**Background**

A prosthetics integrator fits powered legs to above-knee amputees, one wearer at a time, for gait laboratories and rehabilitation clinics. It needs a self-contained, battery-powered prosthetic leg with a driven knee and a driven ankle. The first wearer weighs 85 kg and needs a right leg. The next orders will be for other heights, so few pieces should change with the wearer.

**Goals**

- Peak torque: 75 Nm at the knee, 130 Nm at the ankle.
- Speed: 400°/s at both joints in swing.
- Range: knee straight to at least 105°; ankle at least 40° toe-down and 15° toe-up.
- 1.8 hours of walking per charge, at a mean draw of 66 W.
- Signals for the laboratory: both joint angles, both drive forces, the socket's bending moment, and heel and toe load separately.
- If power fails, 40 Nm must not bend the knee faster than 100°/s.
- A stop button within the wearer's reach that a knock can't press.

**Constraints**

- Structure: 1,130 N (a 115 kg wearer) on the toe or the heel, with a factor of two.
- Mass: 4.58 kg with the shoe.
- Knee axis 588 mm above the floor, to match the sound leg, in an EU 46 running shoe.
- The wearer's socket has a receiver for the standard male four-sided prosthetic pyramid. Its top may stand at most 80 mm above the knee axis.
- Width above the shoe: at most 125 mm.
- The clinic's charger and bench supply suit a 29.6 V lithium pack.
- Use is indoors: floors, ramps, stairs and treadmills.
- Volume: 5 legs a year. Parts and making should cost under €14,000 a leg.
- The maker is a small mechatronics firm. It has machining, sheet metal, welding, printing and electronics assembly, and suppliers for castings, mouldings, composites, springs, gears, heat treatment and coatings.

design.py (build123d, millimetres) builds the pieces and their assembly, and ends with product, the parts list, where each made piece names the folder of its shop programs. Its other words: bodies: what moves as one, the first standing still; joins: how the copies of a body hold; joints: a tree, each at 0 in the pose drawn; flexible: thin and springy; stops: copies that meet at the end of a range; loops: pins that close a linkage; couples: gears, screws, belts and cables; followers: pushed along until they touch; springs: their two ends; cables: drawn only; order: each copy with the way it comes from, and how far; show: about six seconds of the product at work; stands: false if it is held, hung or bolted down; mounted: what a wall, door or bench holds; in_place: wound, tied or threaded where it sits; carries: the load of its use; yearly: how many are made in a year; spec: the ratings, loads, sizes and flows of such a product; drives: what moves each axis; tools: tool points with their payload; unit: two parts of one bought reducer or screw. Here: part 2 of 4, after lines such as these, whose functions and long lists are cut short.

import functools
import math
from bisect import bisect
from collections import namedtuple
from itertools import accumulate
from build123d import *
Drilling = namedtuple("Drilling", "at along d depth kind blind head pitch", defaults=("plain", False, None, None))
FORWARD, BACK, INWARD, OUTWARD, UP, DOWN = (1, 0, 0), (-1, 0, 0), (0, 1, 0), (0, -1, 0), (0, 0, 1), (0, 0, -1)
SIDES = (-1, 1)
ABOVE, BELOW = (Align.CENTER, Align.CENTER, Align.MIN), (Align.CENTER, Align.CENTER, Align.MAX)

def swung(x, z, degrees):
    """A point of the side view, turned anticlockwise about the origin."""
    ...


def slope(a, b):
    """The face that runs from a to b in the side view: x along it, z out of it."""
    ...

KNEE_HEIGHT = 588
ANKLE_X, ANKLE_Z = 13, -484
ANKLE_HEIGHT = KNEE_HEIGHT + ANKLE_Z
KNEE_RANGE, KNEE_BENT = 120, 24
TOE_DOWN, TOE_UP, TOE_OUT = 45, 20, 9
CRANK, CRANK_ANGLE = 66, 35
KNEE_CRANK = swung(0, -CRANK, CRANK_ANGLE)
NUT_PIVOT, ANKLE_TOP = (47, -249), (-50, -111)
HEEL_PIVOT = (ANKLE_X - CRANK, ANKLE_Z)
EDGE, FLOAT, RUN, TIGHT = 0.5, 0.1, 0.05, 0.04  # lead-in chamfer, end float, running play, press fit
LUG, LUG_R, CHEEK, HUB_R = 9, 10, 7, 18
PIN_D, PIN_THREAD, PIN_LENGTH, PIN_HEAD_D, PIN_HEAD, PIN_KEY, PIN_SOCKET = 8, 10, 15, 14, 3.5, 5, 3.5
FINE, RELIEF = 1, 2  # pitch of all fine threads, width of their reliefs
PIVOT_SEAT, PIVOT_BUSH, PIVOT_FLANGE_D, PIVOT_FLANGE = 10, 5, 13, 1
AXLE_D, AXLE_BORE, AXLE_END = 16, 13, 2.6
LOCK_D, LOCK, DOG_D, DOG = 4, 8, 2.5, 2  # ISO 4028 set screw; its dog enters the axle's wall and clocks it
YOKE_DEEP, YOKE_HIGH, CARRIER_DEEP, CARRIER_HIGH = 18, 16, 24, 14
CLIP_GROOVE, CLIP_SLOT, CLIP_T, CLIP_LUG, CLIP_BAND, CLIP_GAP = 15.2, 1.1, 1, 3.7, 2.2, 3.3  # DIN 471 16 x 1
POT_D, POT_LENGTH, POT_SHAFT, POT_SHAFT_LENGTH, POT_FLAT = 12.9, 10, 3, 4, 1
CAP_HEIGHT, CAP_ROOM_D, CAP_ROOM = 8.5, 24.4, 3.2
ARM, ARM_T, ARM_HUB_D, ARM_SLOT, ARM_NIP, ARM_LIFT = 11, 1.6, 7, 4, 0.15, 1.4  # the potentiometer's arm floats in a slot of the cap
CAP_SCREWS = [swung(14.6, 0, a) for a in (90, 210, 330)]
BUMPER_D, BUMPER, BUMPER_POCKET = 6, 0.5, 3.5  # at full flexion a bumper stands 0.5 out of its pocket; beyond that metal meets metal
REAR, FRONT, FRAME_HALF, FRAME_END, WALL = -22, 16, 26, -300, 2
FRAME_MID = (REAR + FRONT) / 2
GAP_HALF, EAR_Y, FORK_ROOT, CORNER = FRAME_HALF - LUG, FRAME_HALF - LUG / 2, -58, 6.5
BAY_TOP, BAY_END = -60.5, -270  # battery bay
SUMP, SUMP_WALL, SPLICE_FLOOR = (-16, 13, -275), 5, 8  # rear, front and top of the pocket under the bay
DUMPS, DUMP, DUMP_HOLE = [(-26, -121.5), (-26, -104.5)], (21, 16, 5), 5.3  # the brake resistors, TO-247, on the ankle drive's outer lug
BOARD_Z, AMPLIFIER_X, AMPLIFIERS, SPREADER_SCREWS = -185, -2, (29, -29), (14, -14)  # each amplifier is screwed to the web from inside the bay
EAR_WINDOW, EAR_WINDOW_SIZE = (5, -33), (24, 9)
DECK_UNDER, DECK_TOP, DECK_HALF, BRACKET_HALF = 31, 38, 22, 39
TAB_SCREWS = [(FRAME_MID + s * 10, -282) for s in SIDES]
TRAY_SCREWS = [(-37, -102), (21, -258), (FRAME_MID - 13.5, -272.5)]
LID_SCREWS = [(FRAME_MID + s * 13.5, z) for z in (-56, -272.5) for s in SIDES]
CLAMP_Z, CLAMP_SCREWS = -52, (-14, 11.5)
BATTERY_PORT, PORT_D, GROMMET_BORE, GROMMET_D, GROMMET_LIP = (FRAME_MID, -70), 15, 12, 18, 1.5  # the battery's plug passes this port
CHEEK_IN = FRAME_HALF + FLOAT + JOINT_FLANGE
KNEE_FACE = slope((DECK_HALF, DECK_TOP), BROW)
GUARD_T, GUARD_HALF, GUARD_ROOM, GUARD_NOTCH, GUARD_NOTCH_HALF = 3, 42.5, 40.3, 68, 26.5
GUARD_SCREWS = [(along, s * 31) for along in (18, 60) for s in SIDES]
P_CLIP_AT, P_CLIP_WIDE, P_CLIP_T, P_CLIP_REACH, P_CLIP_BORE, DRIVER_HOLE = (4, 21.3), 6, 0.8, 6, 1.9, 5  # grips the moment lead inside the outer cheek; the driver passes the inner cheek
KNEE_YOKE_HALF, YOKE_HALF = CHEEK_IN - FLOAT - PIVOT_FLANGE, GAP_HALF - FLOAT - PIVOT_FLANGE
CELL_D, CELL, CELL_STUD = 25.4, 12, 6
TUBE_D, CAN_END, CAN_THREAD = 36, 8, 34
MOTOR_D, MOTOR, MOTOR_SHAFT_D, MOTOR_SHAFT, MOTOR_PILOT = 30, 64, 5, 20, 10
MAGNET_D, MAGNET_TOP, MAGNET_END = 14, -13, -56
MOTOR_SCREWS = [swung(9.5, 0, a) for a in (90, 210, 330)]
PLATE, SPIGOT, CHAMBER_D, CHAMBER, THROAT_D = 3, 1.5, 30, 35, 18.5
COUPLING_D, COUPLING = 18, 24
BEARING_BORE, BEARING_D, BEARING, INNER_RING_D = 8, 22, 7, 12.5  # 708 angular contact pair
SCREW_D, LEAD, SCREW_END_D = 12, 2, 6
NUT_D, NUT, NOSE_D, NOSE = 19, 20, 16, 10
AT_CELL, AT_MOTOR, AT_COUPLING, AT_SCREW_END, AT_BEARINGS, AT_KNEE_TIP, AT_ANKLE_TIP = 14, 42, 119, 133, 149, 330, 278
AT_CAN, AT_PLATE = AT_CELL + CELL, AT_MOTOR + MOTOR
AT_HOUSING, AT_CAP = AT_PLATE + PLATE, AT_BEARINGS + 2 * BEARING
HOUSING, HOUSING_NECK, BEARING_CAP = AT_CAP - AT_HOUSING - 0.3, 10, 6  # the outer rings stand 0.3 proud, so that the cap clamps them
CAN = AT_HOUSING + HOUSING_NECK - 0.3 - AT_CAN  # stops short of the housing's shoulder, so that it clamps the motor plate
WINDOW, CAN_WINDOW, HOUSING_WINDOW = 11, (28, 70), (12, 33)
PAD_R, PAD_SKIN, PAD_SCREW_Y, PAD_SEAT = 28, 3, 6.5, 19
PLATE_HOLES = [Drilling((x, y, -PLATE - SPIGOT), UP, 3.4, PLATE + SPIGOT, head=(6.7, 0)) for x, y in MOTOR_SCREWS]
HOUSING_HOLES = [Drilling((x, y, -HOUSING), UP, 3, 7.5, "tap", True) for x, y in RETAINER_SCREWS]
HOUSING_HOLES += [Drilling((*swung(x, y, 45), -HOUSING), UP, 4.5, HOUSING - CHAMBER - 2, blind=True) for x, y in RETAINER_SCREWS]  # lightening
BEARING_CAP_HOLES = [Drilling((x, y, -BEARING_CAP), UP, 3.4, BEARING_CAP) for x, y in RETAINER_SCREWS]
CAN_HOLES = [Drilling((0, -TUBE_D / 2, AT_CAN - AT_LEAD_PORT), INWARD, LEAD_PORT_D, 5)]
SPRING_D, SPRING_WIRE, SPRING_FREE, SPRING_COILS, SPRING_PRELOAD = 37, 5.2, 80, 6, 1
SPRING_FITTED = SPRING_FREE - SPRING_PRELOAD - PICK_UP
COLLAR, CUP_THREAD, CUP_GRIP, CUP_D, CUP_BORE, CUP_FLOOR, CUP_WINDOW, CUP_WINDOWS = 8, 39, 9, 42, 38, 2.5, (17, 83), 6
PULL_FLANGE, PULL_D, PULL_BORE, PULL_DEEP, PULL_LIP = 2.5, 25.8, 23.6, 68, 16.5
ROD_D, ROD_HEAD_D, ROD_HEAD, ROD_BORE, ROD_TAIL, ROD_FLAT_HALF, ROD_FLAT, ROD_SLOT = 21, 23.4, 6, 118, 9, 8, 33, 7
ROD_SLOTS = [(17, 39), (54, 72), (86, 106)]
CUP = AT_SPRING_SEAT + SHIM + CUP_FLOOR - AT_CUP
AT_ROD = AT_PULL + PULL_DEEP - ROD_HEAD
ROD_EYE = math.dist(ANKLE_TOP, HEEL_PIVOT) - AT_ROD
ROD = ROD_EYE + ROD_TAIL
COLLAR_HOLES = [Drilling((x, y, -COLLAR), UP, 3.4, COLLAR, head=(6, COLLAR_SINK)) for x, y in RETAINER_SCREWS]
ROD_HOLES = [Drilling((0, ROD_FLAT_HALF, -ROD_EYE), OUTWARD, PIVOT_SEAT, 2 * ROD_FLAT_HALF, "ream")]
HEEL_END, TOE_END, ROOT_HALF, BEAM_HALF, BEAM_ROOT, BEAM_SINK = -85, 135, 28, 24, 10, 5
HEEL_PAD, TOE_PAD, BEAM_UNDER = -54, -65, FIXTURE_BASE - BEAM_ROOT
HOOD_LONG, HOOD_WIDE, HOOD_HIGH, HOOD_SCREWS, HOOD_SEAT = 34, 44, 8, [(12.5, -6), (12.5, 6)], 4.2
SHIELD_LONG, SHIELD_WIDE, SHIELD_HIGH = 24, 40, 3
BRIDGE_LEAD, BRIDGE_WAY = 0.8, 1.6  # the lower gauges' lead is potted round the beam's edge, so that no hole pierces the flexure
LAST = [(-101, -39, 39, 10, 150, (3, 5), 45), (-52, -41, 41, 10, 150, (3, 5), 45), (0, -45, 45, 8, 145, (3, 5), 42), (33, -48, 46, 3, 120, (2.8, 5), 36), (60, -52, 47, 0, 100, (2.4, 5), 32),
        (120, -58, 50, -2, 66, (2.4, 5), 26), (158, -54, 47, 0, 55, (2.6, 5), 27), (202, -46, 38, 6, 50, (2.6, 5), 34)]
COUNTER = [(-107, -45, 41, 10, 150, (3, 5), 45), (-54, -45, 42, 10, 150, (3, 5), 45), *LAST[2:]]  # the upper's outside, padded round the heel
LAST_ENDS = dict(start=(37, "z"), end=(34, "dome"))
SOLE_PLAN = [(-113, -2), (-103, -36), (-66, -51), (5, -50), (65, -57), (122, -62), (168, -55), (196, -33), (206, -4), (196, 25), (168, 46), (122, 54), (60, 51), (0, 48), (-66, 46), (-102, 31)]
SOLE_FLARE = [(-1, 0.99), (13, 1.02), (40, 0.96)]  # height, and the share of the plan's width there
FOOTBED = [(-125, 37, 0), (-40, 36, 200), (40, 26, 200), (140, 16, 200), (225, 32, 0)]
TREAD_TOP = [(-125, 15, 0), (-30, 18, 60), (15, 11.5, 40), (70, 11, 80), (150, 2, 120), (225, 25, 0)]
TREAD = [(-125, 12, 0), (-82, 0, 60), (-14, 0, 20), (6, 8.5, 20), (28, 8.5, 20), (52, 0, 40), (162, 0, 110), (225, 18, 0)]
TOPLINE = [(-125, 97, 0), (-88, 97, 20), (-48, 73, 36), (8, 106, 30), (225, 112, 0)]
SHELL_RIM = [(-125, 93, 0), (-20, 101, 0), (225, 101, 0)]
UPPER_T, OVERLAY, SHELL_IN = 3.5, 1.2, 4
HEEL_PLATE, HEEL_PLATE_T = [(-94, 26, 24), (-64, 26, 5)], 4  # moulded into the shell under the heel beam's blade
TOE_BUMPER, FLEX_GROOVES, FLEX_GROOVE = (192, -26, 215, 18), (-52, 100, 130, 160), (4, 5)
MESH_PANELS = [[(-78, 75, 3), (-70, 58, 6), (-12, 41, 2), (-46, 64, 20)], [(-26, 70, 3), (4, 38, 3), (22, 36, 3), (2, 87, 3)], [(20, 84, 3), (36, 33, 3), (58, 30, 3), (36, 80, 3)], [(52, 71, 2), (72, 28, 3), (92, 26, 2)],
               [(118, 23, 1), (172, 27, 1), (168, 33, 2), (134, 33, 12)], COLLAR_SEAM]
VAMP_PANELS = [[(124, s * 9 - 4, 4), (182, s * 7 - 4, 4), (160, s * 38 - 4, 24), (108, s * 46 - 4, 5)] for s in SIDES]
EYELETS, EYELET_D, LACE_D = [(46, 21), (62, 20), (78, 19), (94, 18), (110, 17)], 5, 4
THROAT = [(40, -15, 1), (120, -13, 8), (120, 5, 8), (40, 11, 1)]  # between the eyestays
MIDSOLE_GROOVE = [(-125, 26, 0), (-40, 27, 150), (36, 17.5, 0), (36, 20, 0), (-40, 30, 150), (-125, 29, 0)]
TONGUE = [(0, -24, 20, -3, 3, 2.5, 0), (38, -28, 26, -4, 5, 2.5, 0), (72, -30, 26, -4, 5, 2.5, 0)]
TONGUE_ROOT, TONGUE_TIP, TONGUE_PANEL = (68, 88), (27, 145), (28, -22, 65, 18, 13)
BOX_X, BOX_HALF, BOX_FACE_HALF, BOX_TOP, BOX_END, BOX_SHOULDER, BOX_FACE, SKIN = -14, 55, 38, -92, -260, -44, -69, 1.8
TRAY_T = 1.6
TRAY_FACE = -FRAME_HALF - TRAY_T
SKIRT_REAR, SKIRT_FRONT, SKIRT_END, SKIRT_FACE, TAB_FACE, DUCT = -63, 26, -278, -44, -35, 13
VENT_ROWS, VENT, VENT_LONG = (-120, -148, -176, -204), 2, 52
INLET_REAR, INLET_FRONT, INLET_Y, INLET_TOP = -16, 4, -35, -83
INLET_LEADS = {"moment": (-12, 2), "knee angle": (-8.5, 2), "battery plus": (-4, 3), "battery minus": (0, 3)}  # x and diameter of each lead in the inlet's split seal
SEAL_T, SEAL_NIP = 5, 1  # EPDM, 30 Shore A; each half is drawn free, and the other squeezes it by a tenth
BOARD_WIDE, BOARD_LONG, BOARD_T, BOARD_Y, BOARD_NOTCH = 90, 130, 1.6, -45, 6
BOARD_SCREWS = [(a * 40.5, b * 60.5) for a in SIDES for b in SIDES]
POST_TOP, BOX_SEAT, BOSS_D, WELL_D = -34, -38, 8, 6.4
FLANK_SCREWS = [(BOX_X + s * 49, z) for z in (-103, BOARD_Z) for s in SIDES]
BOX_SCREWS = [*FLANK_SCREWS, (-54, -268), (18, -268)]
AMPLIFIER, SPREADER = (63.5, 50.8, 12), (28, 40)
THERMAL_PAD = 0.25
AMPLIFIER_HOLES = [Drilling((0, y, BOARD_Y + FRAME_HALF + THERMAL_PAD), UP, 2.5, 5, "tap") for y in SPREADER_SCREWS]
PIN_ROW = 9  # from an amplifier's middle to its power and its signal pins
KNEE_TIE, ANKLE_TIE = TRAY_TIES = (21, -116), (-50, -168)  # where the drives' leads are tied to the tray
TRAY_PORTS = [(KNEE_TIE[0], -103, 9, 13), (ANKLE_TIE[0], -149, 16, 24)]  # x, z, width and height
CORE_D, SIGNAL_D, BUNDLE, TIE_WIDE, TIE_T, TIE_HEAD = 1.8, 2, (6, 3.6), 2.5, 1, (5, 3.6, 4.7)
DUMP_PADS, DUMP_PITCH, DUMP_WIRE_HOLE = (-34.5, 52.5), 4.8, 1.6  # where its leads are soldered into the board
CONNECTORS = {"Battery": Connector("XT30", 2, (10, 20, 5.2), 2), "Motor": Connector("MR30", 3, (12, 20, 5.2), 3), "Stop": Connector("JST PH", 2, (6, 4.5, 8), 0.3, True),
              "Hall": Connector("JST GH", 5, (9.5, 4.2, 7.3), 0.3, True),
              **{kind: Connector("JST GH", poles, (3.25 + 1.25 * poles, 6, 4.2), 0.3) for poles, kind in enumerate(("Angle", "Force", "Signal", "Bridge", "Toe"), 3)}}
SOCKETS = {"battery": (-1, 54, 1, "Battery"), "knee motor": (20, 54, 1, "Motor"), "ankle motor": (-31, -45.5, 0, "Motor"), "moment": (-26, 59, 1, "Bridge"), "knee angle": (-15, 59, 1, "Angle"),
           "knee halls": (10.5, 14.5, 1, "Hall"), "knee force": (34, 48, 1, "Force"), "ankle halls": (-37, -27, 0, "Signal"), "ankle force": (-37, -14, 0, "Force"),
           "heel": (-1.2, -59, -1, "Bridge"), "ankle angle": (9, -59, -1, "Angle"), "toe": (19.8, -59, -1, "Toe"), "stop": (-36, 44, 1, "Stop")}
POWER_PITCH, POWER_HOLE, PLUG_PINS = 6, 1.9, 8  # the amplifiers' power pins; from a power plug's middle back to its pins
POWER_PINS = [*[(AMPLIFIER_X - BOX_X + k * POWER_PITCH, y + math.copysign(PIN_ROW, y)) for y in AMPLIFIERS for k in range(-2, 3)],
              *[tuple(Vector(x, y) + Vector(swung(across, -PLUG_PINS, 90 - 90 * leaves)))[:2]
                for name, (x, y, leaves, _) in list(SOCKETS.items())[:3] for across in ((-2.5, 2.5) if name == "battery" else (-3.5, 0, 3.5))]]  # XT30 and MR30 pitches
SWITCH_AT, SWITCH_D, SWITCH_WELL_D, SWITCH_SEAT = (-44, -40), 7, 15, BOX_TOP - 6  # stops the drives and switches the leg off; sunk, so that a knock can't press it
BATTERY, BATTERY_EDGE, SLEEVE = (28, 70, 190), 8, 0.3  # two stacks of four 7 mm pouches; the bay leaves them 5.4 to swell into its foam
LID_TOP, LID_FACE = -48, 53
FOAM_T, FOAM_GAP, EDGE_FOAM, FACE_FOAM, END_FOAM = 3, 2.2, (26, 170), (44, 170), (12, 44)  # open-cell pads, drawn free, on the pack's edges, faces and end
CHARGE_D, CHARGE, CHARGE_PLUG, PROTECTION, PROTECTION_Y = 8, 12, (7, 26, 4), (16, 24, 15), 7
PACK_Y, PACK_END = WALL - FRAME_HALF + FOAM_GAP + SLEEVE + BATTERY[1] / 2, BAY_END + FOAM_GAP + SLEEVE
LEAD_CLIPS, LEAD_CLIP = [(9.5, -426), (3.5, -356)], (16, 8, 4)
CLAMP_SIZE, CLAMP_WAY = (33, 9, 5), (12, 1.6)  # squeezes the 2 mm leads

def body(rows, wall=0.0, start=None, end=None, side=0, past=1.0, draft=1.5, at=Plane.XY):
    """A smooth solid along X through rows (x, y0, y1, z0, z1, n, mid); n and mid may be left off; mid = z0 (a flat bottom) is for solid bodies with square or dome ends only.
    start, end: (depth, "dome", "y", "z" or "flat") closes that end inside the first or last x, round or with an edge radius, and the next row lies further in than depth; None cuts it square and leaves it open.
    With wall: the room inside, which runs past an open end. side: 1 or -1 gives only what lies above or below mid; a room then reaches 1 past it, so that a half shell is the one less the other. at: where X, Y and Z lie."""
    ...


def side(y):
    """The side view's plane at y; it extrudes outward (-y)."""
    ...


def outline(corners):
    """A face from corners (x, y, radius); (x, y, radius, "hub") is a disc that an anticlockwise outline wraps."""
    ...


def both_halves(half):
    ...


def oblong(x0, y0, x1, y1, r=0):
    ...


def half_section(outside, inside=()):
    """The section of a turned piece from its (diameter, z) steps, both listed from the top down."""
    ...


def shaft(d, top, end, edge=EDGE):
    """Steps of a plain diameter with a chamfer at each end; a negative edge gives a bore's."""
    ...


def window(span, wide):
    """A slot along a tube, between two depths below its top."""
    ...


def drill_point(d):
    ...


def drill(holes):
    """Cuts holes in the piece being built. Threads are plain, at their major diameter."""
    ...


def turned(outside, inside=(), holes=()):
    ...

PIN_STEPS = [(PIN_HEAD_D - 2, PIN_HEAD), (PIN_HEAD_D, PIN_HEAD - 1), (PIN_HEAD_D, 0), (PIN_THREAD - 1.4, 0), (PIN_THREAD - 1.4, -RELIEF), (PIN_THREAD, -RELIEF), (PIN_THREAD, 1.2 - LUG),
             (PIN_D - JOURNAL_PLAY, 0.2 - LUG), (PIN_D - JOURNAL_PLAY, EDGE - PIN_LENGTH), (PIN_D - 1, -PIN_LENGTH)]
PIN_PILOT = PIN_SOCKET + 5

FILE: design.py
def make_pivot_pin():
    with BuildPart() as pin:
        revolve(half_section(PIN_STEPS, [(PIN_KEY, PIN_HEAD), (PIN_KEY, PIN_HEAD - PIN_PILOT), (0, PIN_HEAD - PIN_PILOT - drill_point(PIN_KEY)), (0, -PIN_LENGTH)]), Axis.Z)
        with BuildSketch(Plane.XY.offset(PIN_HEAD)):
            RegularPolygon(PIN_KEY / 2, 6, major_radius=False)
        extrude(amount=-PIN_SOCKET, mode=Mode.SUBTRACT)
    return pin.part


def make_joint_cap():
    """Covers the circlip; its slot turns the potentiometer's arm, and leaves it free along and across the axle."""
    with BuildPart() as cap:
        Cylinder(HUB_R, CAP_HEIGHT, align=ABOVE)
        fillet(cap.edges().sort_by(Axis.Z)[-1], 1)
        Cylinder(CAP_ROOM_D / 2, CAP_ROOM, align=ABOVE, mode=Mode.SUBTRACT)
        with BuildSketch():
            Circle(ARM_HUB_D / 2 + 1)
            Rectangle(ARM + 1, ARM_SLOT, align=(Align.MIN, Align.CENTER))
        extrude(amount=AXLE_END + POT_SHAFT_LENGTH + EDGE, mode=Mode.SUBTRACT)
        drill([Drilling((x, y, CAP_HEIGHT), DOWN, 2.4, CAP_HEIGHT, head=(4.5, 0)) for x, y in CAP_SCREWS])
    return cap.part


def make_sensor_arm():
    """Its forked tip is a little wider than the cap's slot, so that it has no backlash."""
    tip = ARM_SLOT / 2 + ARM_NIP
    with BuildPart() as arm:
        with BuildSketch():
            Circle(ARM_HUB_D / 2)
            Rectangle(ARM - 1.5, ARM_SLOT - 0.6, align=(Align.MIN, Align.CENTER))
            with Locations((ARM - 1.5, 0)):
                Circle(tip)
            with Locations((ARM, 0)):
                SlotOverall(2 * ARM - ARM_HUB_D + 1, 1.4, mode=Mode.SUBTRACT)
            add(flatted(POT_SHAFT + FLOAT, POT_FLAT + RUN), mode=Mode.SUBTRACT)
        extrude(amount=ARM_T)
    return arm.part


def flatted(d, flat):
    with BuildSketch(mode=Mode.PRIVATE) as key:
        Circle(d / 2)
        with Locations((flat + d / 2, 0)):
            Rectangle(d, d, mode=Mode.SUBTRACT)
    return key.sketch


# ---- Drive units

def bush_seats(half):
    return [Drilling((0, s * half, 0), (0, -s, 0), PIVOT_SEAT, PIVOT_BUSH + 0.6, "ream", True) for s in SIDES]


YOKE_HOLES = [Drilling((0, 0, -YOKE_HIGH / 2), UP, CELL_STUD, YOKE_HIGH, "tap"), *[Drilling((YOKE_DEEP / 2, s * PAD_SCREW_Y, 0), BACK, 3, 7.5, "tap", True) for s in SIDES]]
KNEE_YOKE_HOLES = YOKE_HOLES + [Drilling((0, s * 14.5, -YOKE_HIGH / 2), UP, 9, YOKE_HIGH) for s in SIDES]  # lightening
CARRIER_HOLES = [Drilling((0, 0, CARRIER_HIGH / 2), DOWN, NOSE_D, CARRIER_HIGH, "tap", pitch=FINE)]


def trunnion_block(deep, high, half, holes):
    with BuildPart() as block:
        with BuildSketch(side(0)):
            RectangleRounded(deep, high, 2.5)
        extrude(amount=half, both=True)
        drill(bush_seats(half) + holes)
    return block.part


def make_knee_yoke():
    return trunnion_block(YOKE_DEEP, YOKE_HIGH, KNEE_YOKE_HALF, KNEE_YOKE_HOLES)


def make_ankle_yoke():
    return trunnion_block(YOKE_DEEP, YOKE_HIGH, YOKE_HALF, YOKE_HOLES)


def make_nut_carrier():
    return trunnion_block(CARRIER_DEEP, CARRIER_HIGH, YOKE_HALF, CARRIER_HOLES)


CAN_BORE, CAN_SEAT, CAN_THREAD_END = 31.6, AT_CAN - AT_PLATE, AT_CAN - AT_HOUSING + 1
CAN_OUTSIDE = [(CELL_D + 1, 0), (TUBE_D, -5), (TUBE_D, -CAN)]
CAN_INSIDE = [(CELL_STUD, 0), (CELL_STUD, -CAN_END), (CAN_BORE, -CAN_END), (CAN_BORE, CAN_SEAT), (CAN_THREAD - FINE, CAN_SEAT), (CAN_THREAD - FINE, CAN_THREAD_END), (CAN_THREAD, CAN_THREAD_END), (CAN_THREAD, -CAN)]


def make_motor_can():
    """Carries the screw's thrust past the motor to the load cell."""
    with BuildPart() as can:
        revolve(half_section(CAN_OUTSIDE, CAN_INSIDE), Axis.Z)
        extrude(window(CAN_WINDOW, WINDOW).rotate(Axis.Z, 90), TUBE_D, both=True, mode=Mode.SUBTRACT)
        drill(CAN_HOLES)
    return can.part


PLATE_D = CAN_THREAD - FINE - 0.2
PLATE_STEPS = ([(PLATE_D, 0), (PLATE_D, -PLATE), (CHAMBER_D - RUN, -PLATE), (CHAMBER_D - RUN, 0.3 - PLATE - SPIGOT), (CHAMBER_D - 0.6, -PLATE - SPIGOT)], shaft(MOTOR_PILOT, 0, -PLATE - SPIGOT, -0.3))


def make_motor_plate():
    return turned(*PLATE_STEPS, PLATE_HOLES)


BEARING_SHOULDER = AT_HOUSING - AT_BEARINGS
HOUSING_OUTSIDE = [(CAN_THREAD - 1.6, 0), (CAN_THREAD, -0.8), (CAN_THREAD, RELIEF - HOUSING_NECK), (CAN_THREAD - 1.5, RELIEF - HOUSING_NECK), (CAN_THREAD - 1.5, -HOUSING_NECK), (TUBE_D, -HOUSING_NECK),
                   (TUBE_D, EDGE - HOUSING), (TUBE_D - 2 * EDGE, -HOUSING)]
HOUSING_INSIDE = [(CHAMBER_D + 0.6, 0), (CHAMBER_D, -0.3), (CHAMBER_D, -CHAMBER), (THROAT_D, -CHAMBER), (THROAT_D, BEARING_SHOULDER), (BEARING_D, BEARING_SHOULDER), (BEARING_D, EDGE - HOUSING), (BEARING_D + 2 * EDGE, -HOUSING)]


def make_bearing_housing():
    with BuildPart() as housing:
        revolve(half_section(HOUSING_OUTSIDE, HOUSING_INSIDE), Axis.Z)
        for turn in (0, 90):  # the coupling's clamp screws are reached through these
            extrude(window(HOUSING_WINDOW, WINDOW).rotate(Axis.Z, turn), TUBE_D, both=True, mode=Mode.SUBTRACT)
        drill(HOUSING_HOLES)
    return housing.part


BEARING_CAP_STEPS = shaft(TUBE_D, 0, -BEARING_CAP), [(THROAT_D, 0), (THROAT_D, -RELIEF), (NUT_D + 1.5, -RELIEF), (NUT_D + 1.5, -BEARING_CAP)]  # recessed, so that the nut never stops on it


def make_bearing_cap():
    return turned(*BEARING_CAP_STEPS, BEARING_CAP_HOLES)


COLLAR_PILOT, COLLAR_LIP = 2.5, 4
COLLAR_STEPS = ([(CUP_THREAD, 0), (CUP_THREAD, COLLAR_PILOT + 0.7 - COLLAR), (CUP_THREAD - 1.4, COLLAR_PILOT - COLLAR), (CUP_THREAD - 1.4, -COLLAR)],
                [(THROAT_D, 0), (THROAT_D, -COLLAR_LIP), (NUT_D + 1.5, -COLLAR_LIP), (NUT_D + 1.5, -COLLAR)])


def make_spring_collar():
    """Retains the ankle screw's bearings, carries the cup and stops the pull-down."""
    return turned(*COLLAR_STEPS, COLLAR_HOLES)


CUP_OUTSIDE = [(CUP_D - 0.6, 0), (CUP_D, -0.3), (CUP_D, 2 - CUP), (CUP_D - 4, -CUP)]
CUP_INSIDE = [(CUP_THREAD, 0), (CUP_THREAD, RELIEF - CUP_GRIP), (CUP_BORE, RELIEF - CUP_GRIP), (CUP_BORE, CUP_FLOOR - CUP), (PULL_D + 0.3, CUP_FLOOR - CUP), (PULL_D + 0.3, -CUP)]


def make_spring_cup():
    with BuildPart() as cup:
        revolve(half_section(CUP_OUTSIDE, CUP_INSIDE), Axis.Z)
        for k in range(CUP_WINDOWS // 2):
            extrude(window(CUP_WINDOW, WINDOW).rotate(Axis.Z, k * 360 / CUP_WINDOWS), CUP_D, both=True, mode=Mode.SUBTRACT)
    return cup.part


PULL = PULL_DEEP + PULL_LIP
PULL_STEPS = ([(SPRING_D, 0), (SPRING_D, -PULL_FLANGE), (PULL_D, -PULL_FLANGE), (PULL_D, EDGE - PULL), (PULL_D - 2 * EDGE, -PULL)],
              [(PULL_BORE + 2, 0), (PULL_BORE, -1), (PULL_BORE, -PULL_DEEP), (ROD_D + 0.2, -PULL_DEEP), (ROD_D + 0.2, -PULL)])


def make_pull_down():
    """Its flange lies on the spring; the coupler slides in it until the coupler's head meets its lip."""
    return turned(*PULL_STEPS)


ROD_OUTSIDE = [(ROD_HEAD_D - 2 * EDGE, 0), (ROD_HEAD_D, -EDGE), (ROD_HEAD_D, -ROD_HEAD), (ROD_D, -ROD_HEAD), (ROD_D, 2 - ROD), (ROD_D - 4, -ROD)]
ROD_INSIDE = [(NOSE_D, 0), (NOSE_D, -NOSE - 2), (NOSE_D - FINE, -NOSE - 2), (NOSE_D - FINE, -ROD_BORE), (0, -ROD_BORE - drill_point(NOSE_D - FINE)), (0, -ROD)]


def make_ankle_coupler():
    with BuildPart() as coupler:
        revolve(half_section(ROD_OUTSIDE, ROD_INSIDE), Axis.Z)
        for turn, spans in ((0, ROD_SLOTS), (90, ROD_SLOTS[:2])):
            for span in spans:
                extrude(window(span, ROD_SLOT).rotate(Axis.Z, turn), ROD_D, both=True, mode=Mode.SUBTRACT)
        for s in SIDES:
            extrude(side(s * ROD_FLAT_HALF) * oblong(-ROD_D, -ROD, ROD_D, ROD_FLAT - ROD), -s * ROD_D, mode=Mode.SUBTRACT)
        drill(ROD_HOLES)
    return coupler.part


def make_ankle_spring():
    return turned([(SPRING_D, SPRING_FITTED), (SPRING_D, 0)], [(SPRING_D - 2 * SPRING_WIRE, SPRING_FITTED), (SPRING_D - 2 * SPRING_WIRE, 0)])


# ---- Covers

def make_knee_guard():
    """Lies on the bracket's sloping front (x down the slope) and wraps both ends of the crank."""
    pivot = KNEE_FACE.to_local_coords(Vector(KNEE_CRANK[0], 0, KNEE_CRANK[1]))
    x, z = pivot.X, pivot.Z
    with BuildPart() as guard:
        extrude(side(0) * outline([(1, GUARD_T, 0), (1, -5, 0), (x - 30, -7, 12), (x, z, GUARD_T - z, "hub")]), GUARD_HALF, both=True)
        rim = [e for e in guard.edges() if abs(abs(e.center().Y) - GUARD_HALF) < 0.01 and e.center().X > 2]
        fillet(rim, 3.8)
        extrude(side(0) * outline([(0, 0, 0), (0, -CRANK, 0), (x - z, -CRANK, 0), (x, z, -z, "hub")]), GUARD_ROOM, both=True, mode=Mode.SUBTRACT)
        extrude(outline(both_halves([(1, BRACKET_HALF - 1, 5), (x - 46, BRACKET_HALF - 1, 20), (x - 22, GUARD_HALF + 1, 0), (2 * x, GUARD_HALF + 1, 0)])), CRANK, both=True, mode=Mode.INTERSECT)
        extrude(side(0) * outline([(0, 0, 0), (0, -CRANK, 0), (2 * x, -CRANK, 0), (2 * x, z - 9, 0), (x - 24, z - 9, 0), (x - 24, 0, 0)]), GUARD_HALF, both=True, mode=Mode.SUBTRACT)
        extrude(oblong(GUARD_NOTCH, -GUARD_NOTCH_HALF, 2 * x, GUARD_NOTCH_HALF, 3), CRANK, both=True, mode=Mode.SUBTRACT)
        drill([Drilling((*p, GUARD_T), DOWN, 3.4, GUARD_T, head=(6.7, 0)) for p in GUARD_SCREWS])
    return guard.part


def drive_pad(top, end, half, back):
    """A rounded buffer over a drive's yoke and load cell."""
    with BuildPart() as pad:
        revolve(Plane.XZ * outline([(0, end, 0), (PAD_R, end, 7), (PAD_R, top, 11), (0, top, 0)]), Axis.Z)
        extrude(oblong(back, -half, 2 * PAD_R, half), CRANK, both=True, mode=Mode.INTERSECT)
        extrude(side(0) * oblong(-PAD_R, -YOKE_HIGH / 2 - EDGE, YOKE_DEEP / 2, YOKE_HIGH / 2 + EDGE), half, both=True, mode=Mode.SUBTRACT)
        for s in SIDES:  # clears the pivot lugs
            with BuildSketch(side(s * (GAP_HALF - 1))):
                Circle(LUG_R + 1)
            extrude(amount=-s * half, mode=Mode.SUBTRACT)
        with Locations((0, 0, -YOKE_HIGH / 2 - EDGE)):
            Cylinder(TUBE_D / 2 + 1, CRANK, align=BELOW, mode=Mode.SUBTRACT)
        with BuildPart(mode=Mode.SUBTRACT):  # hollow behind its skin
            revolve(Plane.XZ * outline([(0, end + PAD_SKIN, 0), (PAD_R - PAD_SKIN, end + PAD_SKIN, 4), (PAD_R - PAD_SKIN, -LUG_R, 0), (0, -LUG_R, 0)]), Axis.Z)
            extrude(oblong(back + PAD_SKIN, PAD_SKIN - half, PAD_R, half - PAD_SKIN), CRANK, both=True, mode=Mode.INTERSECT)
        drill([Drilling((PAD_R, s * PAD_SCREW_Y, 0), BACK, 3.4, PAD_R, head=(6.4, PAD_R - PAD_SEAT)) for s in SIDES])
    return pad.part


def make_knee_pad():
    return drive_pad(17, -26, 25, 0)


def make_calf_pad():
    return drive_pad(13, -40, 23, YOKE_DEEP / 2)


def box_plan(inset):
    half, face, shoulder = BOX_HALF - inset, BOX_FACE_HALF - inset / 2, BOX_SHOULDER + inset / 3
    corners = [(half, TRAY_FACE, 0), (half, shoulder, 8 - inset), (face, BOX_FACE + inset, 6 - inset)]
    return outline([(BOX_X + x, y, r) for x, y, r in corners] + [(BOX_X - x, y, r) for x, y, r in corners[::-1]])


def inlet_plan(wall):
    face = 2 * INLET_Y + FRAME_HALF - wall
    return outline([(INLET_REAR - wall, -FRAME_HALF, 0), (INLET_REAR - wall, face, wall), (INLET_FRONT + wall, face, wall), (INLET_FRONT + wall, -FRAME_HALF, 0)])


def make_inlet_seal():
    """Half of the split seal; the frame has one, and the cover the other."""
    with BuildPart() as seal:
        with BuildSketch():
            add(oblong(INLET_REAR, -SEAL_NIP, INLET_FRONT, -INLET_Y - FRAME_HALF))
            for x, d in INLET_LEADS.values():
                with Locations((x, -SEAL_NIP)):
                    SlotCenterToCenter(2 * SEAL_NIP, d, rotation=90, mode=Mode.SUBTRACT)
        extrude(amount=SEAL_T)
    return seal.part


def make_electronics_cover():
    with BuildPart() as cover:
        extrude(Plane.XY.offset(BOX_END) * box_plan(0), BOX_TOP - BOX_END)
        fillet([e for e in cover.edges() if e.center().Y < TRAY_FACE - 1 and e.bounding_box().size.Z < 1], 2.5)
        extrude(side(TRAY_FACE) * oblong(SKIRT_REAR, SKIRT_END, SKIRT_FRONT, BOX_END + 8, 3), TRAY_FACE - SKIRT_FACE)
        extrude(side(TRAY_FACE) * oblong(REAR, FRAME_END, FRONT, BOX_END, 3), TRAY_FACE - TAB_FACE)
        extrude(Plane.XY.offset(BOX_TOP) * inlet_plan(SKIN), INLET_TOP - BOX_TOP)
        with BuildPart(mode=Mode.SUBTRACT):
            extrude(Plane.XY.offset(BOX_END + SKIN) * box_plan(SKIN), BOX_TOP - BOX_END - 2 * SKIN)
            extrude(side(TRAY_FACE) * oblong(SKIRT_REAR + SKIN, SKIRT_END + SKIN, SKIRT_FRONT - SKIN, BOX_END + 8), TRAY_FACE - SKIRT_FACE - SKIN)
            with BuildSketch(side(POST_TOP)):  # screw bosses
                with Locations(*BOX_SCREWS):
                    Circle(BOSS_D / 2 + 1)
                with Locations(*[(x + math.copysign(BOSS_D / 2, x - BOX_X), z) for x, z in FLANK_SCREWS]):
                    Rectangle(BOSS_D, BOSS_D + 2)
            extrude(amount=POST_TOP - BOX_FACE, mode=Mode.SUBTRACT)
        extrude(side(TRAY_FACE) * oblong(FRAME_MID - DUCT / 2, FRAME_END, FRAME_MID + DUCT / 2, BOX_END), TRAY_FACE - TAB_FACE - SKIN, mode=Mode.SUBTRACT)  # duct for the foot's leads
        extrude(Plane.XY.offset(INLET_TOP) * inlet_plan(0), BOX_TOP - SKIN - INLET_TOP, mode=Mode.SUBTRACT)
        with Locations((NUT_PIVOT[0], TRAY_FACE, NUT_PIVOT[1])):
            Box(PIN_HEAD_D + 2, 5, PIN_HEAD_D, mode=Mode.SUBTRACT)  # clears the nut's pivot pin
        with Locations(*[(BOX_X, BOX_FACE, z) for z in VENT_ROWS]):
            Box(VENT_LONG, 4 * SKIN, VENT, mode=Mode.SUBTRACT)
        for s in SIDES:
            with Locations(*[(BOX_X + s * (BOX_HALF + BOX_FACE_HALF) / 2, (BOX_SHOULDER + BOX_FACE) / 2, z) for z in VENT_ROWS]):
                Box(18, 4 * SKIN, VENT, rotation=(0, 0, s * math.degrees(math.atan2(BOX_SHOULDER - BOX_FACE, BOX_HALF - BOX_FACE_HALF))), mode=Mode.SUBTRACT)
        drill([Drilling((x, BOX_FACE, z), INWARD, 3.4, POST_TOP - BOX_FACE, head=(WELL_D, BOX_SEAT - BOX_FACE)) for x, z in BOX_SCREWS])
        with BuildSketch(side(BOX_SHOULDER - 1)):  # the wells open to the flank, so that they leave no knife edge
            with Locations(*[(x + math.copysign(BOSS_D / 2, x - BOX_X), z) for x, z in FLANK_SCREWS]):
                Rectangle(BOSS_D, WELL_D)
        extrude(amount=BOX_SHOULDER - BOX_FACE, mode=Mode.SUBTRACT)
        with Locations((*SWITCH_AT, BOX_TOP)):
            Cylinder(SWITCH_WELL_D / 2 + SKIN, BOX_TOP - SWITCH_SEAT + SKIN, align=BELOW)
            Cylinder(SWITCH_WELL_D / 2, BOX_TOP - SWITCH_SEAT, align=BELOW, mode=Mode.SUBTRACT)
        drill([Drilling((*SWITCH_AT, SWITCH_SEAT), DOWN, SWITCH_D + 0.3, SKIN), *[Drilling((x, TAB_FACE, z), INWARD, 3.4, TRAY_FACE - TAB_FACE) for x, z in TAB_SCREWS]])
    return cover.part


def make_electronics_tray():
    board_posts = [(BOX_X + x, BOARD_Z + z) for x, z in BOARD_SCREWS]
    dumps = (Vector(DUMPS[0]) + Vector(DUMPS[1])) / 2
    with BuildPart() as tray:
        with BuildSketch(side(-FRAME_HALF)):
            add([oblong(BOX_X - BOX_HALF, BOX_END, BOX_X + BOX_HALF, BOX_TOP, 2.5), oblong(SKIRT_REAR, SKIRT_END, SKIRT_FRONT, BOARD_Z, 3), oblong(REAR, FRAME_END, FRONT, BOARD_Z, 3)])
            with Locations(ANKLE_TOP, NUT_PIVOT):
                Circle(PIN_HEAD_D / 2 + 1, mode=Mode.SUBTRACT)
            with Locations(*[(AMPLIFIER_X, BOARD_Z + z) for z in AMPLIFIERS]):
                RectangleRounded(SPREADER[0] + 3, SPREADER[1] + 3, 2, mode=Mode.SUBTRACT)
            for x, z, wide, high in [*TRAY_PORTS, (dumps.X - DUMP_HOLE + DUMP[0] / 2, dumps.Y, DUMP[0] + 2, math.dist(*DUMPS) + DUMP[1] + 2)]:
                with Locations((x, z)):
                    RectangleRounded(wide, high, 2, mode=Mode.SUBTRACT)
            with Locations(*[(x + s * (BUNDLE[0] + TIE_T) / 2, z) for x, z in TRAY_TIES for s in SIDES]):
                Circle(1.6, mode=Mode.SUBTRACT)
        extrude(amount=TRAY_T)
        for places, top in ((BOX_SCREWS, POST_TOP), (board_posts, BOARD_Y)):
            with BuildSketch(side(TRAY_FACE)):
                with Locations(*places):
                    Circle(BOSS_D / 2)
            extrude(amount=TRAY_FACE - top)
            drill([Drilling((x, top, z), INWARD, 4, 5.5) for x, z in places])  # for heat-set inserts
        drill([Drilling((x, TRAY_FACE, z), INWARD, 3.4, TRAY_T) for x, z in TRAY_SCREWS + TAB_SCREWS])
    return tray.part


def make_battery_cover():
    with BuildPart() as lid:
        extrude(Plane.YZ.offset(REAR) * outline([(FRAME_HALF, FRAME_END, 0), (LID_FACE, FRAME_END, 10), (LID_FACE, LID_TOP, 4), (FRAME_HALF, LID_TOP, 0)]), FRONT - REAR)
        fillet([e for e in lid.edges() if e.center().Y > FRAME_HALF + 1 and e.bounding_box().size.X < 1], 2)
        for z0, z1 in ((BAY_END + 2.5, BAY_TOP), (FRAME_END + 7, SUMP[2] - 3)):
            extrude(side(LID_FACE - 2) * oblong(REAR + 2, z0, FRONT - 2, z1, 2), LID_FACE, mode=Mode.SUBTRACT)
        extrude(side(LID_FACE - 2) * oblong(REAR + WALL, BAY_END - EDGE, FRONT - WALL, BAY_TOP, 8), LID_FACE, mode=Mode.SUBTRACT)
        drill([Drilling((x, LID_FACE, z), OUTWARD, 3.4, LID_FACE - FRAME_HALF, head=(6.7, 0)) for x, z in LID_SCREWS])
        drill([Drilling((FRAME_MID, LID_FACE, BATTERY_PORT[1]), OUTWARD, CHARGE_D, WALL)])
    return lid.part


def foam_pad(size):
    with BuildPart() as pad:
        with BuildSketch():
            RectangleRounded(*size, 3)
        extrude(amount=FOAM_T)
    return pad.part


def make_battery_pad():
    return foam_pad(EDGE_FOAM)


def make_swelling_pad():
    return foam_pad(FACE_FOAM)


def make_end_pad():
    return foam_pad(END_FOAM)


def make_cable_clamp():
    with BuildPart() as clamp:
        with BuildSketch():
            with Locations((sum(CLAMP_SCREWS) / 2, 0)):
                RectangleRounded(*CLAMP_SIZE[:2], 2)
        extrude(amount=CLAMP_SIZE[2])
        with Locations((sum(CLAMP_SCREWS) / 2, 0)):
            Box(CLAMP_WAY[0], CLAMP_SIZE[1], CLAMP_WAY[1], align=ABOVE, mode=Mode.SUBTRACT)
        drill([Drilling((x, 0, 0), UP, 2.9, CLAMP_SIZE[2]) for x in CLAMP_SCREWS])
    return clamp.part

def make_gauge_cover():
    end = HOOD_LONG / 2
    with BuildPart() as hood:
        extrude(side(0) * outline([(-end, 0, 0), (end, 0, 0), (end, HOOD_SEAT, 0), (6, HOOD_HIGH, 30), (-end, HOOD_HIGH, 2)]), HOOD_WIDE / 2, both=True)
        extrude(oblong(-end, -HOOD_WIDE / 2, end, HOOD_WIDE / 2, 5), HOOD_HIGH, mode=Mode.INTERSECT)
        extrude(oblong(2 - end, 2 - HOOD_WIDE / 2, 7, HOOD_WIDE / 2 - 2, 3), HOOD_HIGH - 3, mode=Mode.SUBTRACT)
        extrude(oblong(-end, -3, 0, 3), HOOD_HIGH - 3, mode=Mode.SUBTRACT)  # lead way
        Box(2 * BRIDGE_WAY, HOOD_WIDE, BRIDGE_WAY, align=ABOVE, mode=Mode.SUBTRACT)
        drill([Drilling((*p, HOOD_HIGH), DOWN, 2.9, HOOD_HIGH, head=(5.4, HOOD_HIGH - HOOD_SEAT)) for p in HOOD_SCREWS])
    return hood.part


def make_gauge_shield():
    with BuildPart() as shield:
        with BuildSketch():
            RectangleRounded(SHIELD_LONG, SHIELD_WIDE, 4)
        extrude(amount=SHIELD_HIGH)
        with BuildSketch():
            RectangleRounded(SHIELD_LONG - 8, SHIELD_WIDE - 8, 2)
        extrude(amount=BRIDGE_WAY, mode=Mode.SUBTRACT)
        Box(2 * BRIDGE_WAY, SHIELD_WIDE, BRIDGE_WAY, align=ABOVE, mode=Mode.SUBTRACT)
    return shield.part


def make_main_board():
    with BuildPart() as board:
        with BuildSketch():
            Rectangle(BOARD_WIDE, BOARD_LONG)
            with Locations(*[(x - BOX_X, 0) for x, z in BOX_SCREWS if z == BOARD_Z]):
                Circle(BOARD_NOTCH, mode=Mode.SUBTRACT)
            with Locations(*BOARD_SCREWS):
                Circle(1.6, mode=Mode.SUBTRACT)
            with Locations(*POWER_PINS):
                Circle(POWER_HOLE / 2, mode=Mode.SUBTRACT)
            with Locations(DUMP_PADS), GridLocations(0, DUMP_PITCH, 1, 2):
                Circle(DUMP_WIRE_HOLE / 2, mode=Mode.SUBTRACT)
        extrude(amount=BOARD_T)
    return board.part


# ---- Bought units

def make_motor():
    holes = [Drilling((x, y, -MOTOR), UP, 3, 4.5) for x, y in MOTOR_SCREWS]
    room = [(MOTOR_SHAFT_D + RUN, -6), (MOTOR_SHAFT_D + RUN, MAGNET_TOP + 1), (MAGNET_D + 1, MAGNET_TOP + 1), (MAGNET_D + 1, MAGNET_END - 1), (MOTOR_SHAFT_D + RUN, MAGNET_END - 1)]
    return turned([*shaft(MOTOR_D, 0, -MOTOR), (MOTOR_PILOT - 0.02, -MOTOR), (MOTOR_PILOT - 0.02, -MOTOR - 1.5)], [(0, 0), (0, -6), *room, (MOTOR_SHAFT_D + RUN, -MOTOR - 1.5)], holes)


def make_motor_shaft():
    ends = shaft(MOTOR_SHAFT_D, -6.5, -MOTOR - MOTOR_SHAFT, 0.3)
    return turned([*ends[:2], (MOTOR_SHAFT_D, MAGNET_TOP), (MAGNET_D, MAGNET_TOP), (MAGNET_D, MAGNET_END), (MOTOR_SHAFT_D, MAGNET_END), *ends[2:]])


def make_coupling():
    beams = [(d, z - dz) for z in (-8.5, -10.7, -12.9, -15.1) for d, dz in ((COUPLING_D, 0), (10, 0), (10, 0.6), (COUPLING_D, 0.6))]
    ends = shaft(COUPLING_D, 0, -COUPLING)
    clamp_screws = [Drilling((5.5, -COUPLING_D / 2, z), INWARD, 4.4, 6) for z in (-4, 4 - COUPLING)]
    return turned(ends[:2] + beams + ends[2:], [(MOTOR_SHAFT_D, 0), (MOTOR_SHAFT_D, -8), (SCREW_END_D, -8), (SCREW_END_D, -COUPLING)], clamp_screws)


SCREW_TOP, JOURNAL = AT_CAP - AT_SCREW_END, 2 * BEARING + 5.5


def ball_screw(tip):
    """From the shoulder that seats on the bearings."""
    return turned([(SCREW_END_D - 1, SCREW_TOP), (SCREW_END_D, SCREW_TOP - EDGE), (SCREW_END_D, JOURNAL), (BEARING_BORE, JOURNAL), (BEARING_BORE, 0), (SCREW_D, 0), (SCREW_D, AT_CAP - tip + 1), (SCREW_D - 2, AT_CAP - tip)])


def make_knee_screw():
    return ball_screw(AT_KNEE_TIP)


def make_ankle_screw():
    return ball_screw(AT_ANKLE_TIP)


def make_ball_nut():
    return turned([(NUT_D - 1, NUT), (NUT_D, NUT - EDGE), (NUT_D, 0), (NOSE_D, 0), (NOSE_D, EDGE - NOSE), (NOSE_D - 1, -NOSE)], [(SCREW_D + RUN, NUT), (SCREW_D + RUN, -NOSE)])


def make_inner_ring():
    return turned([(INNER_RING_D, BEARING), (INNER_RING_D, 0)], [(BEARING_BORE, BEARING), (BEARING_BORE, 0)])


def make_outer_ring():
    race = [(THROAT_D, BEARING), (THROAT_D, BEARING - 0.3), (INNER_RING_D + FLOAT, BEARING - 0.3), (INNER_RING_D + FLOAT, 0.3), (THROAT_D, 0.3), (THROAT_D, 0)]
    return turned([(BEARING_D, BEARING), (BEARING_D, 0)], race)


def make_load_cell():
    return turned([(CELL_STUD, AT_CELL + 2), (CELL_STUD, 0), *shaft(CELL_D, 0, -CELL, 1), (CELL_STUD, -CELL), (CELL_STUD, -CELL - CAN_END)])


def make_potentiometer():
    return turned(shaft(POT_D, 0, -POT_LENGTH, 0.3), [(POT_SHAFT + RUN, 0), (POT_SHAFT + RUN, -6), (0, -6), (0, -POT_LENGTH)])


def make_potentiometer_shaft():
    with BuildPart() as spindle:
        Cylinder(POT_SHAFT / 2, 5.95, align=BELOW)
        extrude(flatted(POT_SHAFT, POT_FLAT), POT_SHAFT_LENGTH)
    return spindle.part


def make_circlip():
    inner, across = CLIP_GROOVE / 2, CLIP_GAP / 2 + 1.7
    with BuildPart() as ring:
        with BuildSketch():
            with Locations((0, 0.2 * CLIP_BAND)):
                Circle(inner + 0.8 * CLIP_BAND)
            with Locations(*[(s * across, -0.6 * inner) for s in SIDES]):
                Rectangle(3.4, inner + CLIP_LUG, align=(Align.CENTER, Align.MAX))
            Circle(inner + CLIP_LUG, mode=Mode.INTERSECT)
            Circle(inner, mode=Mode.SUBTRACT)
            Rectangle(CLIP_GAP, inner + 2 * CLIP_LUG, align=(Align.CENTER, Align.MAX), mode=Mode.SUBTRACT)
            with Locations(*[(s * across, -9) for s in SIDES]):
                Circle(0.85, mode=Mode.SUBTRACT)
        extrude(amount=CLIP_T)
    return ring.part


def block(size, edge=0):
    with BuildPart() as piece:
        Box(*size, align=ABOVE)
        if edge:
            fillet(piece.edges().filter_by(Axis.Y), edge)
    return piece.part


def make_battery():
    with BuildPart() as pack:
        add(block(BATTERY, BATTERY_EDGE))
        with Locations((0, PROTECTION_Y - PACK_Y, BATTERY[2])):
            Box(*PROTECTION, align=ABOVE)  # protection board
    return pack.part


def make_battery_sleeve():
    """Keeps the pouches off the frame's metal."""
    deep, wide, high = BATTERY
    with BuildPart() as sleeve:
        with Locations((0, 0, -SLEEVE)):
            add(block((deep + 2 * SLEEVE, wide + 2 * SLEEVE, 2 * high), BATTERY_EDGE + SLEEVE))
        add(block((deep, wide, 2 * high), BATTERY_EDGE), mode=Mode.SUBTRACT)
        split(bisect_by=Plane.XY.offset(high), keep=Keep.BOTTOM)
    return sleeve.part


def make_grommet():
    lip, neck = GROMMET_LIP, WALL
    return turned([(GROMMET_D - 1.5, lip), (GROMMET_D, 0), (PORT_D, 0), (PORT_D, -neck), (GROMMET_D, -neck), (GROMMET_D - 1.5, -neck - lip)], [(GROMMET_BORE, lip), (GROMMET_BORE, -neck - lip)])


def make_window_grommet():
    with BuildPart() as strip:
        with BuildSketch():
            SlotOverall(*EAR_WINDOW_SIZE, rotation=90)
            SlotOverall(*[size - 2 for size in EAR_WINDOW_SIZE], rotation=90, mode=Mode.SUBTRACT)
        extrude(amount=LUG)
    return strip.part


def make_lead_clip():
    with BuildPart() as clip:
        Box(*LEAD_CLIP, align=ABOVE)
        with Locations((1.5, 0, LEAD_CLIP[2] / 2)):
            Box(*LEAD_CLIP[:2], 1.9, mode=Mode.SUBTRACT)
    return clip.part


def make_p_clip():
    """The lead runs through it along x."""
    eye = P_CLIP_BORE / 2 + P_CLIP_T
    with BuildPart() as clip:
        with BuildSketch(Plane.YZ):
            add(oblong(-P_CLIP_WIDE / 2, 0, P_CLIP_REACH, 2 * P_CLIP_T))
            with Locations((P_CLIP_REACH, eye)):
                Circle(eye)
                Circle(P_CLIP_BORE / 2, mode=Mode.SUBTRACT)
        extrude(amount=P_CLIP_WIDE / 2, both=True)
        drill([Drilling((0, 0, 0), UP, 3.2, 2 * P_CLIP_T)])
    return clip.part


def make_socket_cap():
    return turned([(9, 2), (10, 1.5), (10, 1), (5.8, 1), (5.8, -4.5), (5, -5)], [(0, 2), (0, 0), (3, 0), (3, -5)])


def make_charge_socket():
    d = CHARGE_D - 0.3
    return turned([(10, 1), (10, 0), (d, 0), (d, -WALL), (d + 1, -WALL), (d, -5), (d, -CHARGE)], [(5.6, 1), (5.6, -8), (2.5, -8), (2.5, -1), (0, -1), (0, -CHARGE)])


def plain_ring(d, bore, length):
    return turned([(d, 0), (d, -length)], [(bore, 0), (bore, -length)])


def make_amplifier():
    """Its heat spreader is screwed to the frame; its two pin rows reach the board, and are soldered once all screws are tight."""
    rows = 4
    with BuildPart() as module:
        with Locations(*[(0, s * PIN_ROW) for s in SIDES]):
            Box(30, 2.5, rows, align=BELOW)
        with Locations((0, 0, -rows)):
            Box(*AMPLIFIER, align=BELOW)
            Box(*SPREADER, -BOARD_Y - FRAME_HALF - THERMAL_PAD - rows, align=BELOW)
        drill(AMPLIFIER_HOLES)
    return module.part


def make_thermal_pad():
    with BuildPart() as pad:
        Box(*SPREADER, THERMAL_PAD, align=ABOVE)
        drill([Drilling((0, y, 0), UP, 2.9, THERMAL_PAD) for y in SPREADER_SCREWS])
    return pad.part


def make_stop_switch():
    return turned([(5, 4), (6, 3), (6, 1.5), (10, 1.5), (10, 0), (SWITCH_D, 0), (SWITCH_D, -SKIN), (SWITCH_D + 1, -SKIN), (SWITCH_D, -5), (SWITCH_D, -12)])


def make_bumper():
    return turned(shaft(BUMPER_D - RUN, BUMPER_POCKET, -BUMPER, 0.2))


def make_brake_resistor():
    with BuildPart() as resistor:
        with Locations((DUMP[0] / 2 - DUMP_HOLE, 0)):
            Box(*DUMP, align=ABOVE)
        drill([Drilling((0, 0, 0), UP, 3.6, DUMP[2])])
    return resistor.part


def cable_tie(loop):
    """A strap round the loop, with its head on the -y side."""
    with BuildPart() as tie:
        with BuildSketch():
            offset(loop, TIE_T)
            add(loop, mode=Mode.SUBTRACT)
        extrude(amount=TIE_WIDE / 2, both=True)
        with Locations((0, loop.bounding_box().min.Y - (TIE_T + TIE_HEAD[1]) / 2)):
            Box(*TIE_HEAD)
    return tie.part


def make_can_tie():
    return cable_tie(outline([(0, 0, TUBE_D / 2, "hub"), *[(s * 5.5, -TUBE_D / 2 - SIGNAL_D, 1) for s in SIDES]]))


def make_tray_tie():
    return cable_tie(oblong(-BUNDLE[0] / 2, -TRAY_T - BUNDLE[1], BUNDLE[0] / 2, 0, 0.4))


def make_axle_set_screw():
    with BuildPart() as lock:
        add(screw("ISO4026", LOCK_D, LOCK - DOG))
        with Locations((0, 0, -LOCK)):
            Cylinder((DOG_D - RUN) / 2, DOG, align=ABOVE)
    return lock.part


def make_insert():
    return turned([(4, 0), (4, -4)], [(3, 0), (3, -4)])


def screw(standard, d, length):
    key = {2: 1.5, 2.5: 2, 3: 2.5, 4: 3, 5: 4, 6: 5}[d]
    if standard == "ISO4762":
        across = {2.5: 4.5, 3: 5.5, 4: 7, 5: 8.5, 6: 10}[d]
        head = [(0.9 * across, d), (across, 0.9 * d), (across, 0), (d, 0)]
    elif standard == "ISO7380":
        head, key = [(d, 0.55 * d), (1.6 * d, 0.32 * d), (1.9 * d, 0.08 * d), (1.9 * d, 0), (d, 0)], key - 0.5
    elif standard == "ISO10642":
        head, key = [(2.24 * d, 0), (d, -0.62 * d)], {2: 1.3, 2.5: 1.5, 3: 2, 4: 2.5, 5: 3}[d]
    else:
        head, key = [(d, 0)], d / 2
    with BuildPart() as piece:
        revolve(half_section([*head, (d, 0.12 * d - length), (0.76 * d, -length)]), Axis.Z)
        with BuildSketch(Plane.XY.offset(head[0][1])):
            RegularPolygon(key / 2, 6, major_radius=False)
        extrude(amount=-0.45 * d, mode=Mode.SUBTRACT)
    return piece.part


def thin_nut(d, flats):
    with BuildPart() as nut:
        with BuildSketch():
            RegularPolygon(flats / 2, 6, major_radius=False)
            Circle(d / 2, mode=Mode.SUBTRACT)
        extrude(amount=d / 2)
        revolve(half_section([(flats - 0.2, d / 2), (1.2 * flats, 0.4 * d), (1.2 * flats, 0.1 * d), (flats - 0.2, 0)]), Axis.Z, mode=Mode.INTERSECT)
    return nut.part


# ---- Foot shell and shoe

def between(lower, upper):
    return side(0) * outline(lower + upper[::-1])


def make_heel_plate():
    """Spreads the blade's load over the shell's foam."""
    with BuildPart() as plate:
        extrude(Plane.XY.offset(ANKLE_HEIGHT + HEEL_PAD) * outline(both_halves(HEEL_PLATE)), -HEEL_PLATE_T)
    return plate.part


def make_foot_shell():
    """Hollow under the arch, so that the ground bears only on the ends of the two beams."""
    heel, toe = ANKLE_HEIGHT + HEEL_PAD, ANKLE_HEIGHT + TOE_PAD
    room = [(HEEL_END, heel, 0), (HEEL_PLATE[1][0] + 2, heel, 0), (-50, heel - 8, 0), (96, toe - 12, 0), (112, toe, 0), (TOE_END, toe, 0), (TOE_END, toe + 9.2, 0), (110, toe + 16.4, 0), (44, 90, 0), (44, 120, 0), (-80, 120, 0), (-80, heel + 15, 0), (HEEL_END, heel + 13.2, 0)]
    with BuildPart() as shell:
        add(body(LAST, SHELL_IN, **LAST_ENDS))
        extrude(between(FOOTBED, SHELL_RIM), CRANK, both=True, mode=Mode.INTERSECT)
        with BuildPart(mode=Mode.SUBTRACT):
            extrude(side(0) * outline(room), CRANK, both=True)
            extrude(outline(both_halves([(HEEL_END - 1, BEAM_HALF + 1, 10), (-40, ROOT_HALF + 1, 20), (30, ROOT_HALF + EDGE, 20), (50, BEAM_HALF + BRIDGE_WAY, 20), (TOE_END + 1, BEAM_HALF + FLOAT, 12)])), 2 * CRANK, mode=Mode.INTERSECT)
        with Locations(Pos(0, 0, ANKLE_HEIGHT) * Rot(0, 0, TOE_OUT) * Rot(90, 0, 0)):
            Cylinder(HUB_R + 2, 2 * CRANK, mode=Mode.SUBTRACT)  # clears the ankle's caps
        with Locations(*[(x + 25, y, 0) for x, y in ((168, 17), (166, 1), (162, -14), (156, -28))]):
            Box(50, 1.5, CRANK, align=ABOVE, mode=Mode.SUBTRACT)  # toes
        add(make_heel_plate(), mode=Mode.SUBTRACT)
    return shell.part


def on_vamp(x, y, lift):
    """A point that lies lift above the shoe's upper."""
    a, b = next((a, b) for a, b in zip(LAST, LAST[1:]) if x <= b[0])
    share = (x - a[0]) / (b[0] - a[0])
    y0, y1, top, mid, power = (u + (v - u) * share for u, v in zip((*a[1:3], a[4], a[6], a[5][0]), (*b[1:3], b[4], b[6], b[5][0])))
    return x, y + (y0 + y1) / 2, mid + (top - mid) * (1 - abs(2 * y / (y1 - y0)) ** power) ** (1 / power) + lift


def make_shoe_upper():
    with BuildPart() as upper:
        add(body(COUNTER, **LAST_ENDS))
        extrude(between(FOOTBED, TOPLINE), CRANK, both=True, mode=Mode.INTERSECT)
        with BuildPart(mode=Mode.SUBTRACT):  # mesh panels lie below the stitched overlays
            extrude([side(0) * outline(panel) for panel in MESH_PANELS], CRANK, both=True)
            extrude([Plane.XY.offset(30) * outline(panel) for panel in (*VAMP_PANELS, THROAT)], 2 * CRANK)
            add(body(COUNTER, OVERLAY, **LAST_ENDS), mode=Mode.SUBTRACT)
        add(body(LAST, UPPER_T, **LAST_ENDS), mode=Mode.SUBTRACT)
        with Locations(*[on_vamp(x, s * half, 0) for x, half in EYELETS for s in SIDES]):
            Cylinder(EYELET_D / 2, 6 * UPPER_T, mode=Mode.SUBTRACT)
    return upper.part


@functools.cache
def sole_body(length=1, width=1):
    rings = [Edge.make_spline([Vector(x * length, y * share * width, z) for x, y in SOLE_PLAN], periodic=True, parameters=[0, *accumulate(map(math.dist, SOLE_PLAN, SOLE_PLAN[1:] + SOLE_PLAN[:1]))]) for z, share in SOLE_FLARE]
    return Solid.make_loft([Wire([ring]) for ring in rings])


def sole_layer(lower, upper):
    with BuildPart() as layer:
        add(sole_body())
        extrude(between(lower, upper), CRANK, both=True, mode=Mode.INTERSECT)
    return layer.part


def make_shoe_midsole():
    with BuildPart() as midsole:
        add(sole_layer(TREAD_TOP, FOOTBED))
        extrude(oblong(*TOE_BUMPER), CRANK, mode=Mode.SUBTRACT)
        with BuildSketch(side(0)):
            add(outline(TREAD + [(x, z + FLEX_GROOVE[1], r) for x, z, r in TREAD_TOP[::-1]]))
            with Locations(*[(x, 0) for x in FLEX_GROOVES]):
                Rectangle(FLEX_GROOVE[0], CRANK, mode=Mode.INTERSECT)
        extrude(amount=CRANK, both=True, mode=Mode.SUBTRACT)
        with BuildPart(mode=Mode.SUBTRACT):  # the moulded groove round the heel
            extrude(side(0) * outline(MIDSOLE_GROOVE), CRANK, both=True)
            add(sole_body(0.99, 0.97), mode=Mode.SUBTRACT)
    return midsole.part


def make_shoe_outsole():
    with BuildPart() as outsole:
        add(sole_layer(TREAD, FOOTBED))
        with BuildPart(mode=Mode.SUBTRACT):  # it turns up over the toe
            extrude(between(TREAD_TOP, TOPLINE), CRANK, both=True)
            extrude(oblong(*TOE_BUMPER), CRANK, mode=Mode.SUBTRACT)
    return outsole.part


def make_shoe_tongue():
    lie = dict(end=(20, "z"), at=slope(TONGUE_ROOT, TONGUE_TIP))
    with BuildPart() as tongue:
        add(body(TONGUE, **lie))
        with BuildPart(mode=Mode.SUBTRACT):  # its face lies below the bound edge
            extrude(lie["at"] * oblong(*TONGUE_PANEL), -CRANK)
            add(body(TONGUE, OVERLAY, **lie), mode=Mode.SUBTRACT)
        add(body(COUNTER, **LAST_ENDS), mode=Mode.SUBTRACT)  # sewn along the vamp
    return tongue.part


# ---- Where the links and drives stand

def aimed(top, through):
    """A drive that hangs from its top pivot toward its lower one."""
    return SHANK * Pos(top[0], 0, top[1]) * Rot(0, math.degrees(math.atan2(top[0] - through[0], top[1] - through[1])), 0)


def facing(s, x, y, z):
    """On the inner (s = 1) or outer (s = -1) side, y from the middle, with z pointing away from the leg."""
    return Pos(x, s * y, z) * Rot(0, 0, 90 + 90 * s) * Rot(90, 0, 0)


def connectors(kind):
    return [PLUGS[name] * block(CONNECTORS[kind].size) for name, socket in SOCKETS.items() if socket[3] == kind]


SHANK = Pos(0, 0, KNEE_HEIGHT)
THIGH = SHANK * Rot(0, -KNEE_BENT, 0)
SENSOR = THIGH * Pos(0, 0, DECK_TOP)
GUARD = THIGH * KNEE_FACE.location
P_CLIP = THIGH * facing(1, P_CLIP_AT[0], -CHEEK_IN, P_CLIP_AT[1])
FOOT = Pos(ANKLE_X, 0, ANKLE_HEIGHT)
BEAMS = FOOT * Rot(0, 0, -TOE_OUT)
SHOE = BEAMS * Pos(0, 0, -ANKLE_HEIGHT)
KNEE_TOP = swung(*KNEE_CRANK, KNEE_BENT)
KNEE_DRIVE, ANKLE_DRIVE = DRIVES = aimed(KNEE_TOP, NUT_PIVOT), aimed(ANKLE_TOP, HEEL_PIVOT)
KNEE_LENGTH, ANKLE_LENGTH = math.dist(KNEE_TOP, NUT_PIVOT), math.dist(ANKLE_TOP, HEEL_PIVOT)
CARRIER, COUPLER = KNEE_DRIVE * Pos(0, 0, -KNEE_LENGTH), ANKLE_DRIVE * Pos(0, 0, -AT_ROD)
YOKES = KNEE_DRIVE, ANKLE_DRIVE * Rot(0, 0, 180)
PIVOTS = [(KNEE_DRIVE, KNEE_YOKE_HALF), (CARRIER, YOKE_HALF), (ANKLE_DRIVE, YOKE_HALF), (COUPLER * Pos(0, 0, -ROD_EYE), ROD_FLAT_HALF)]
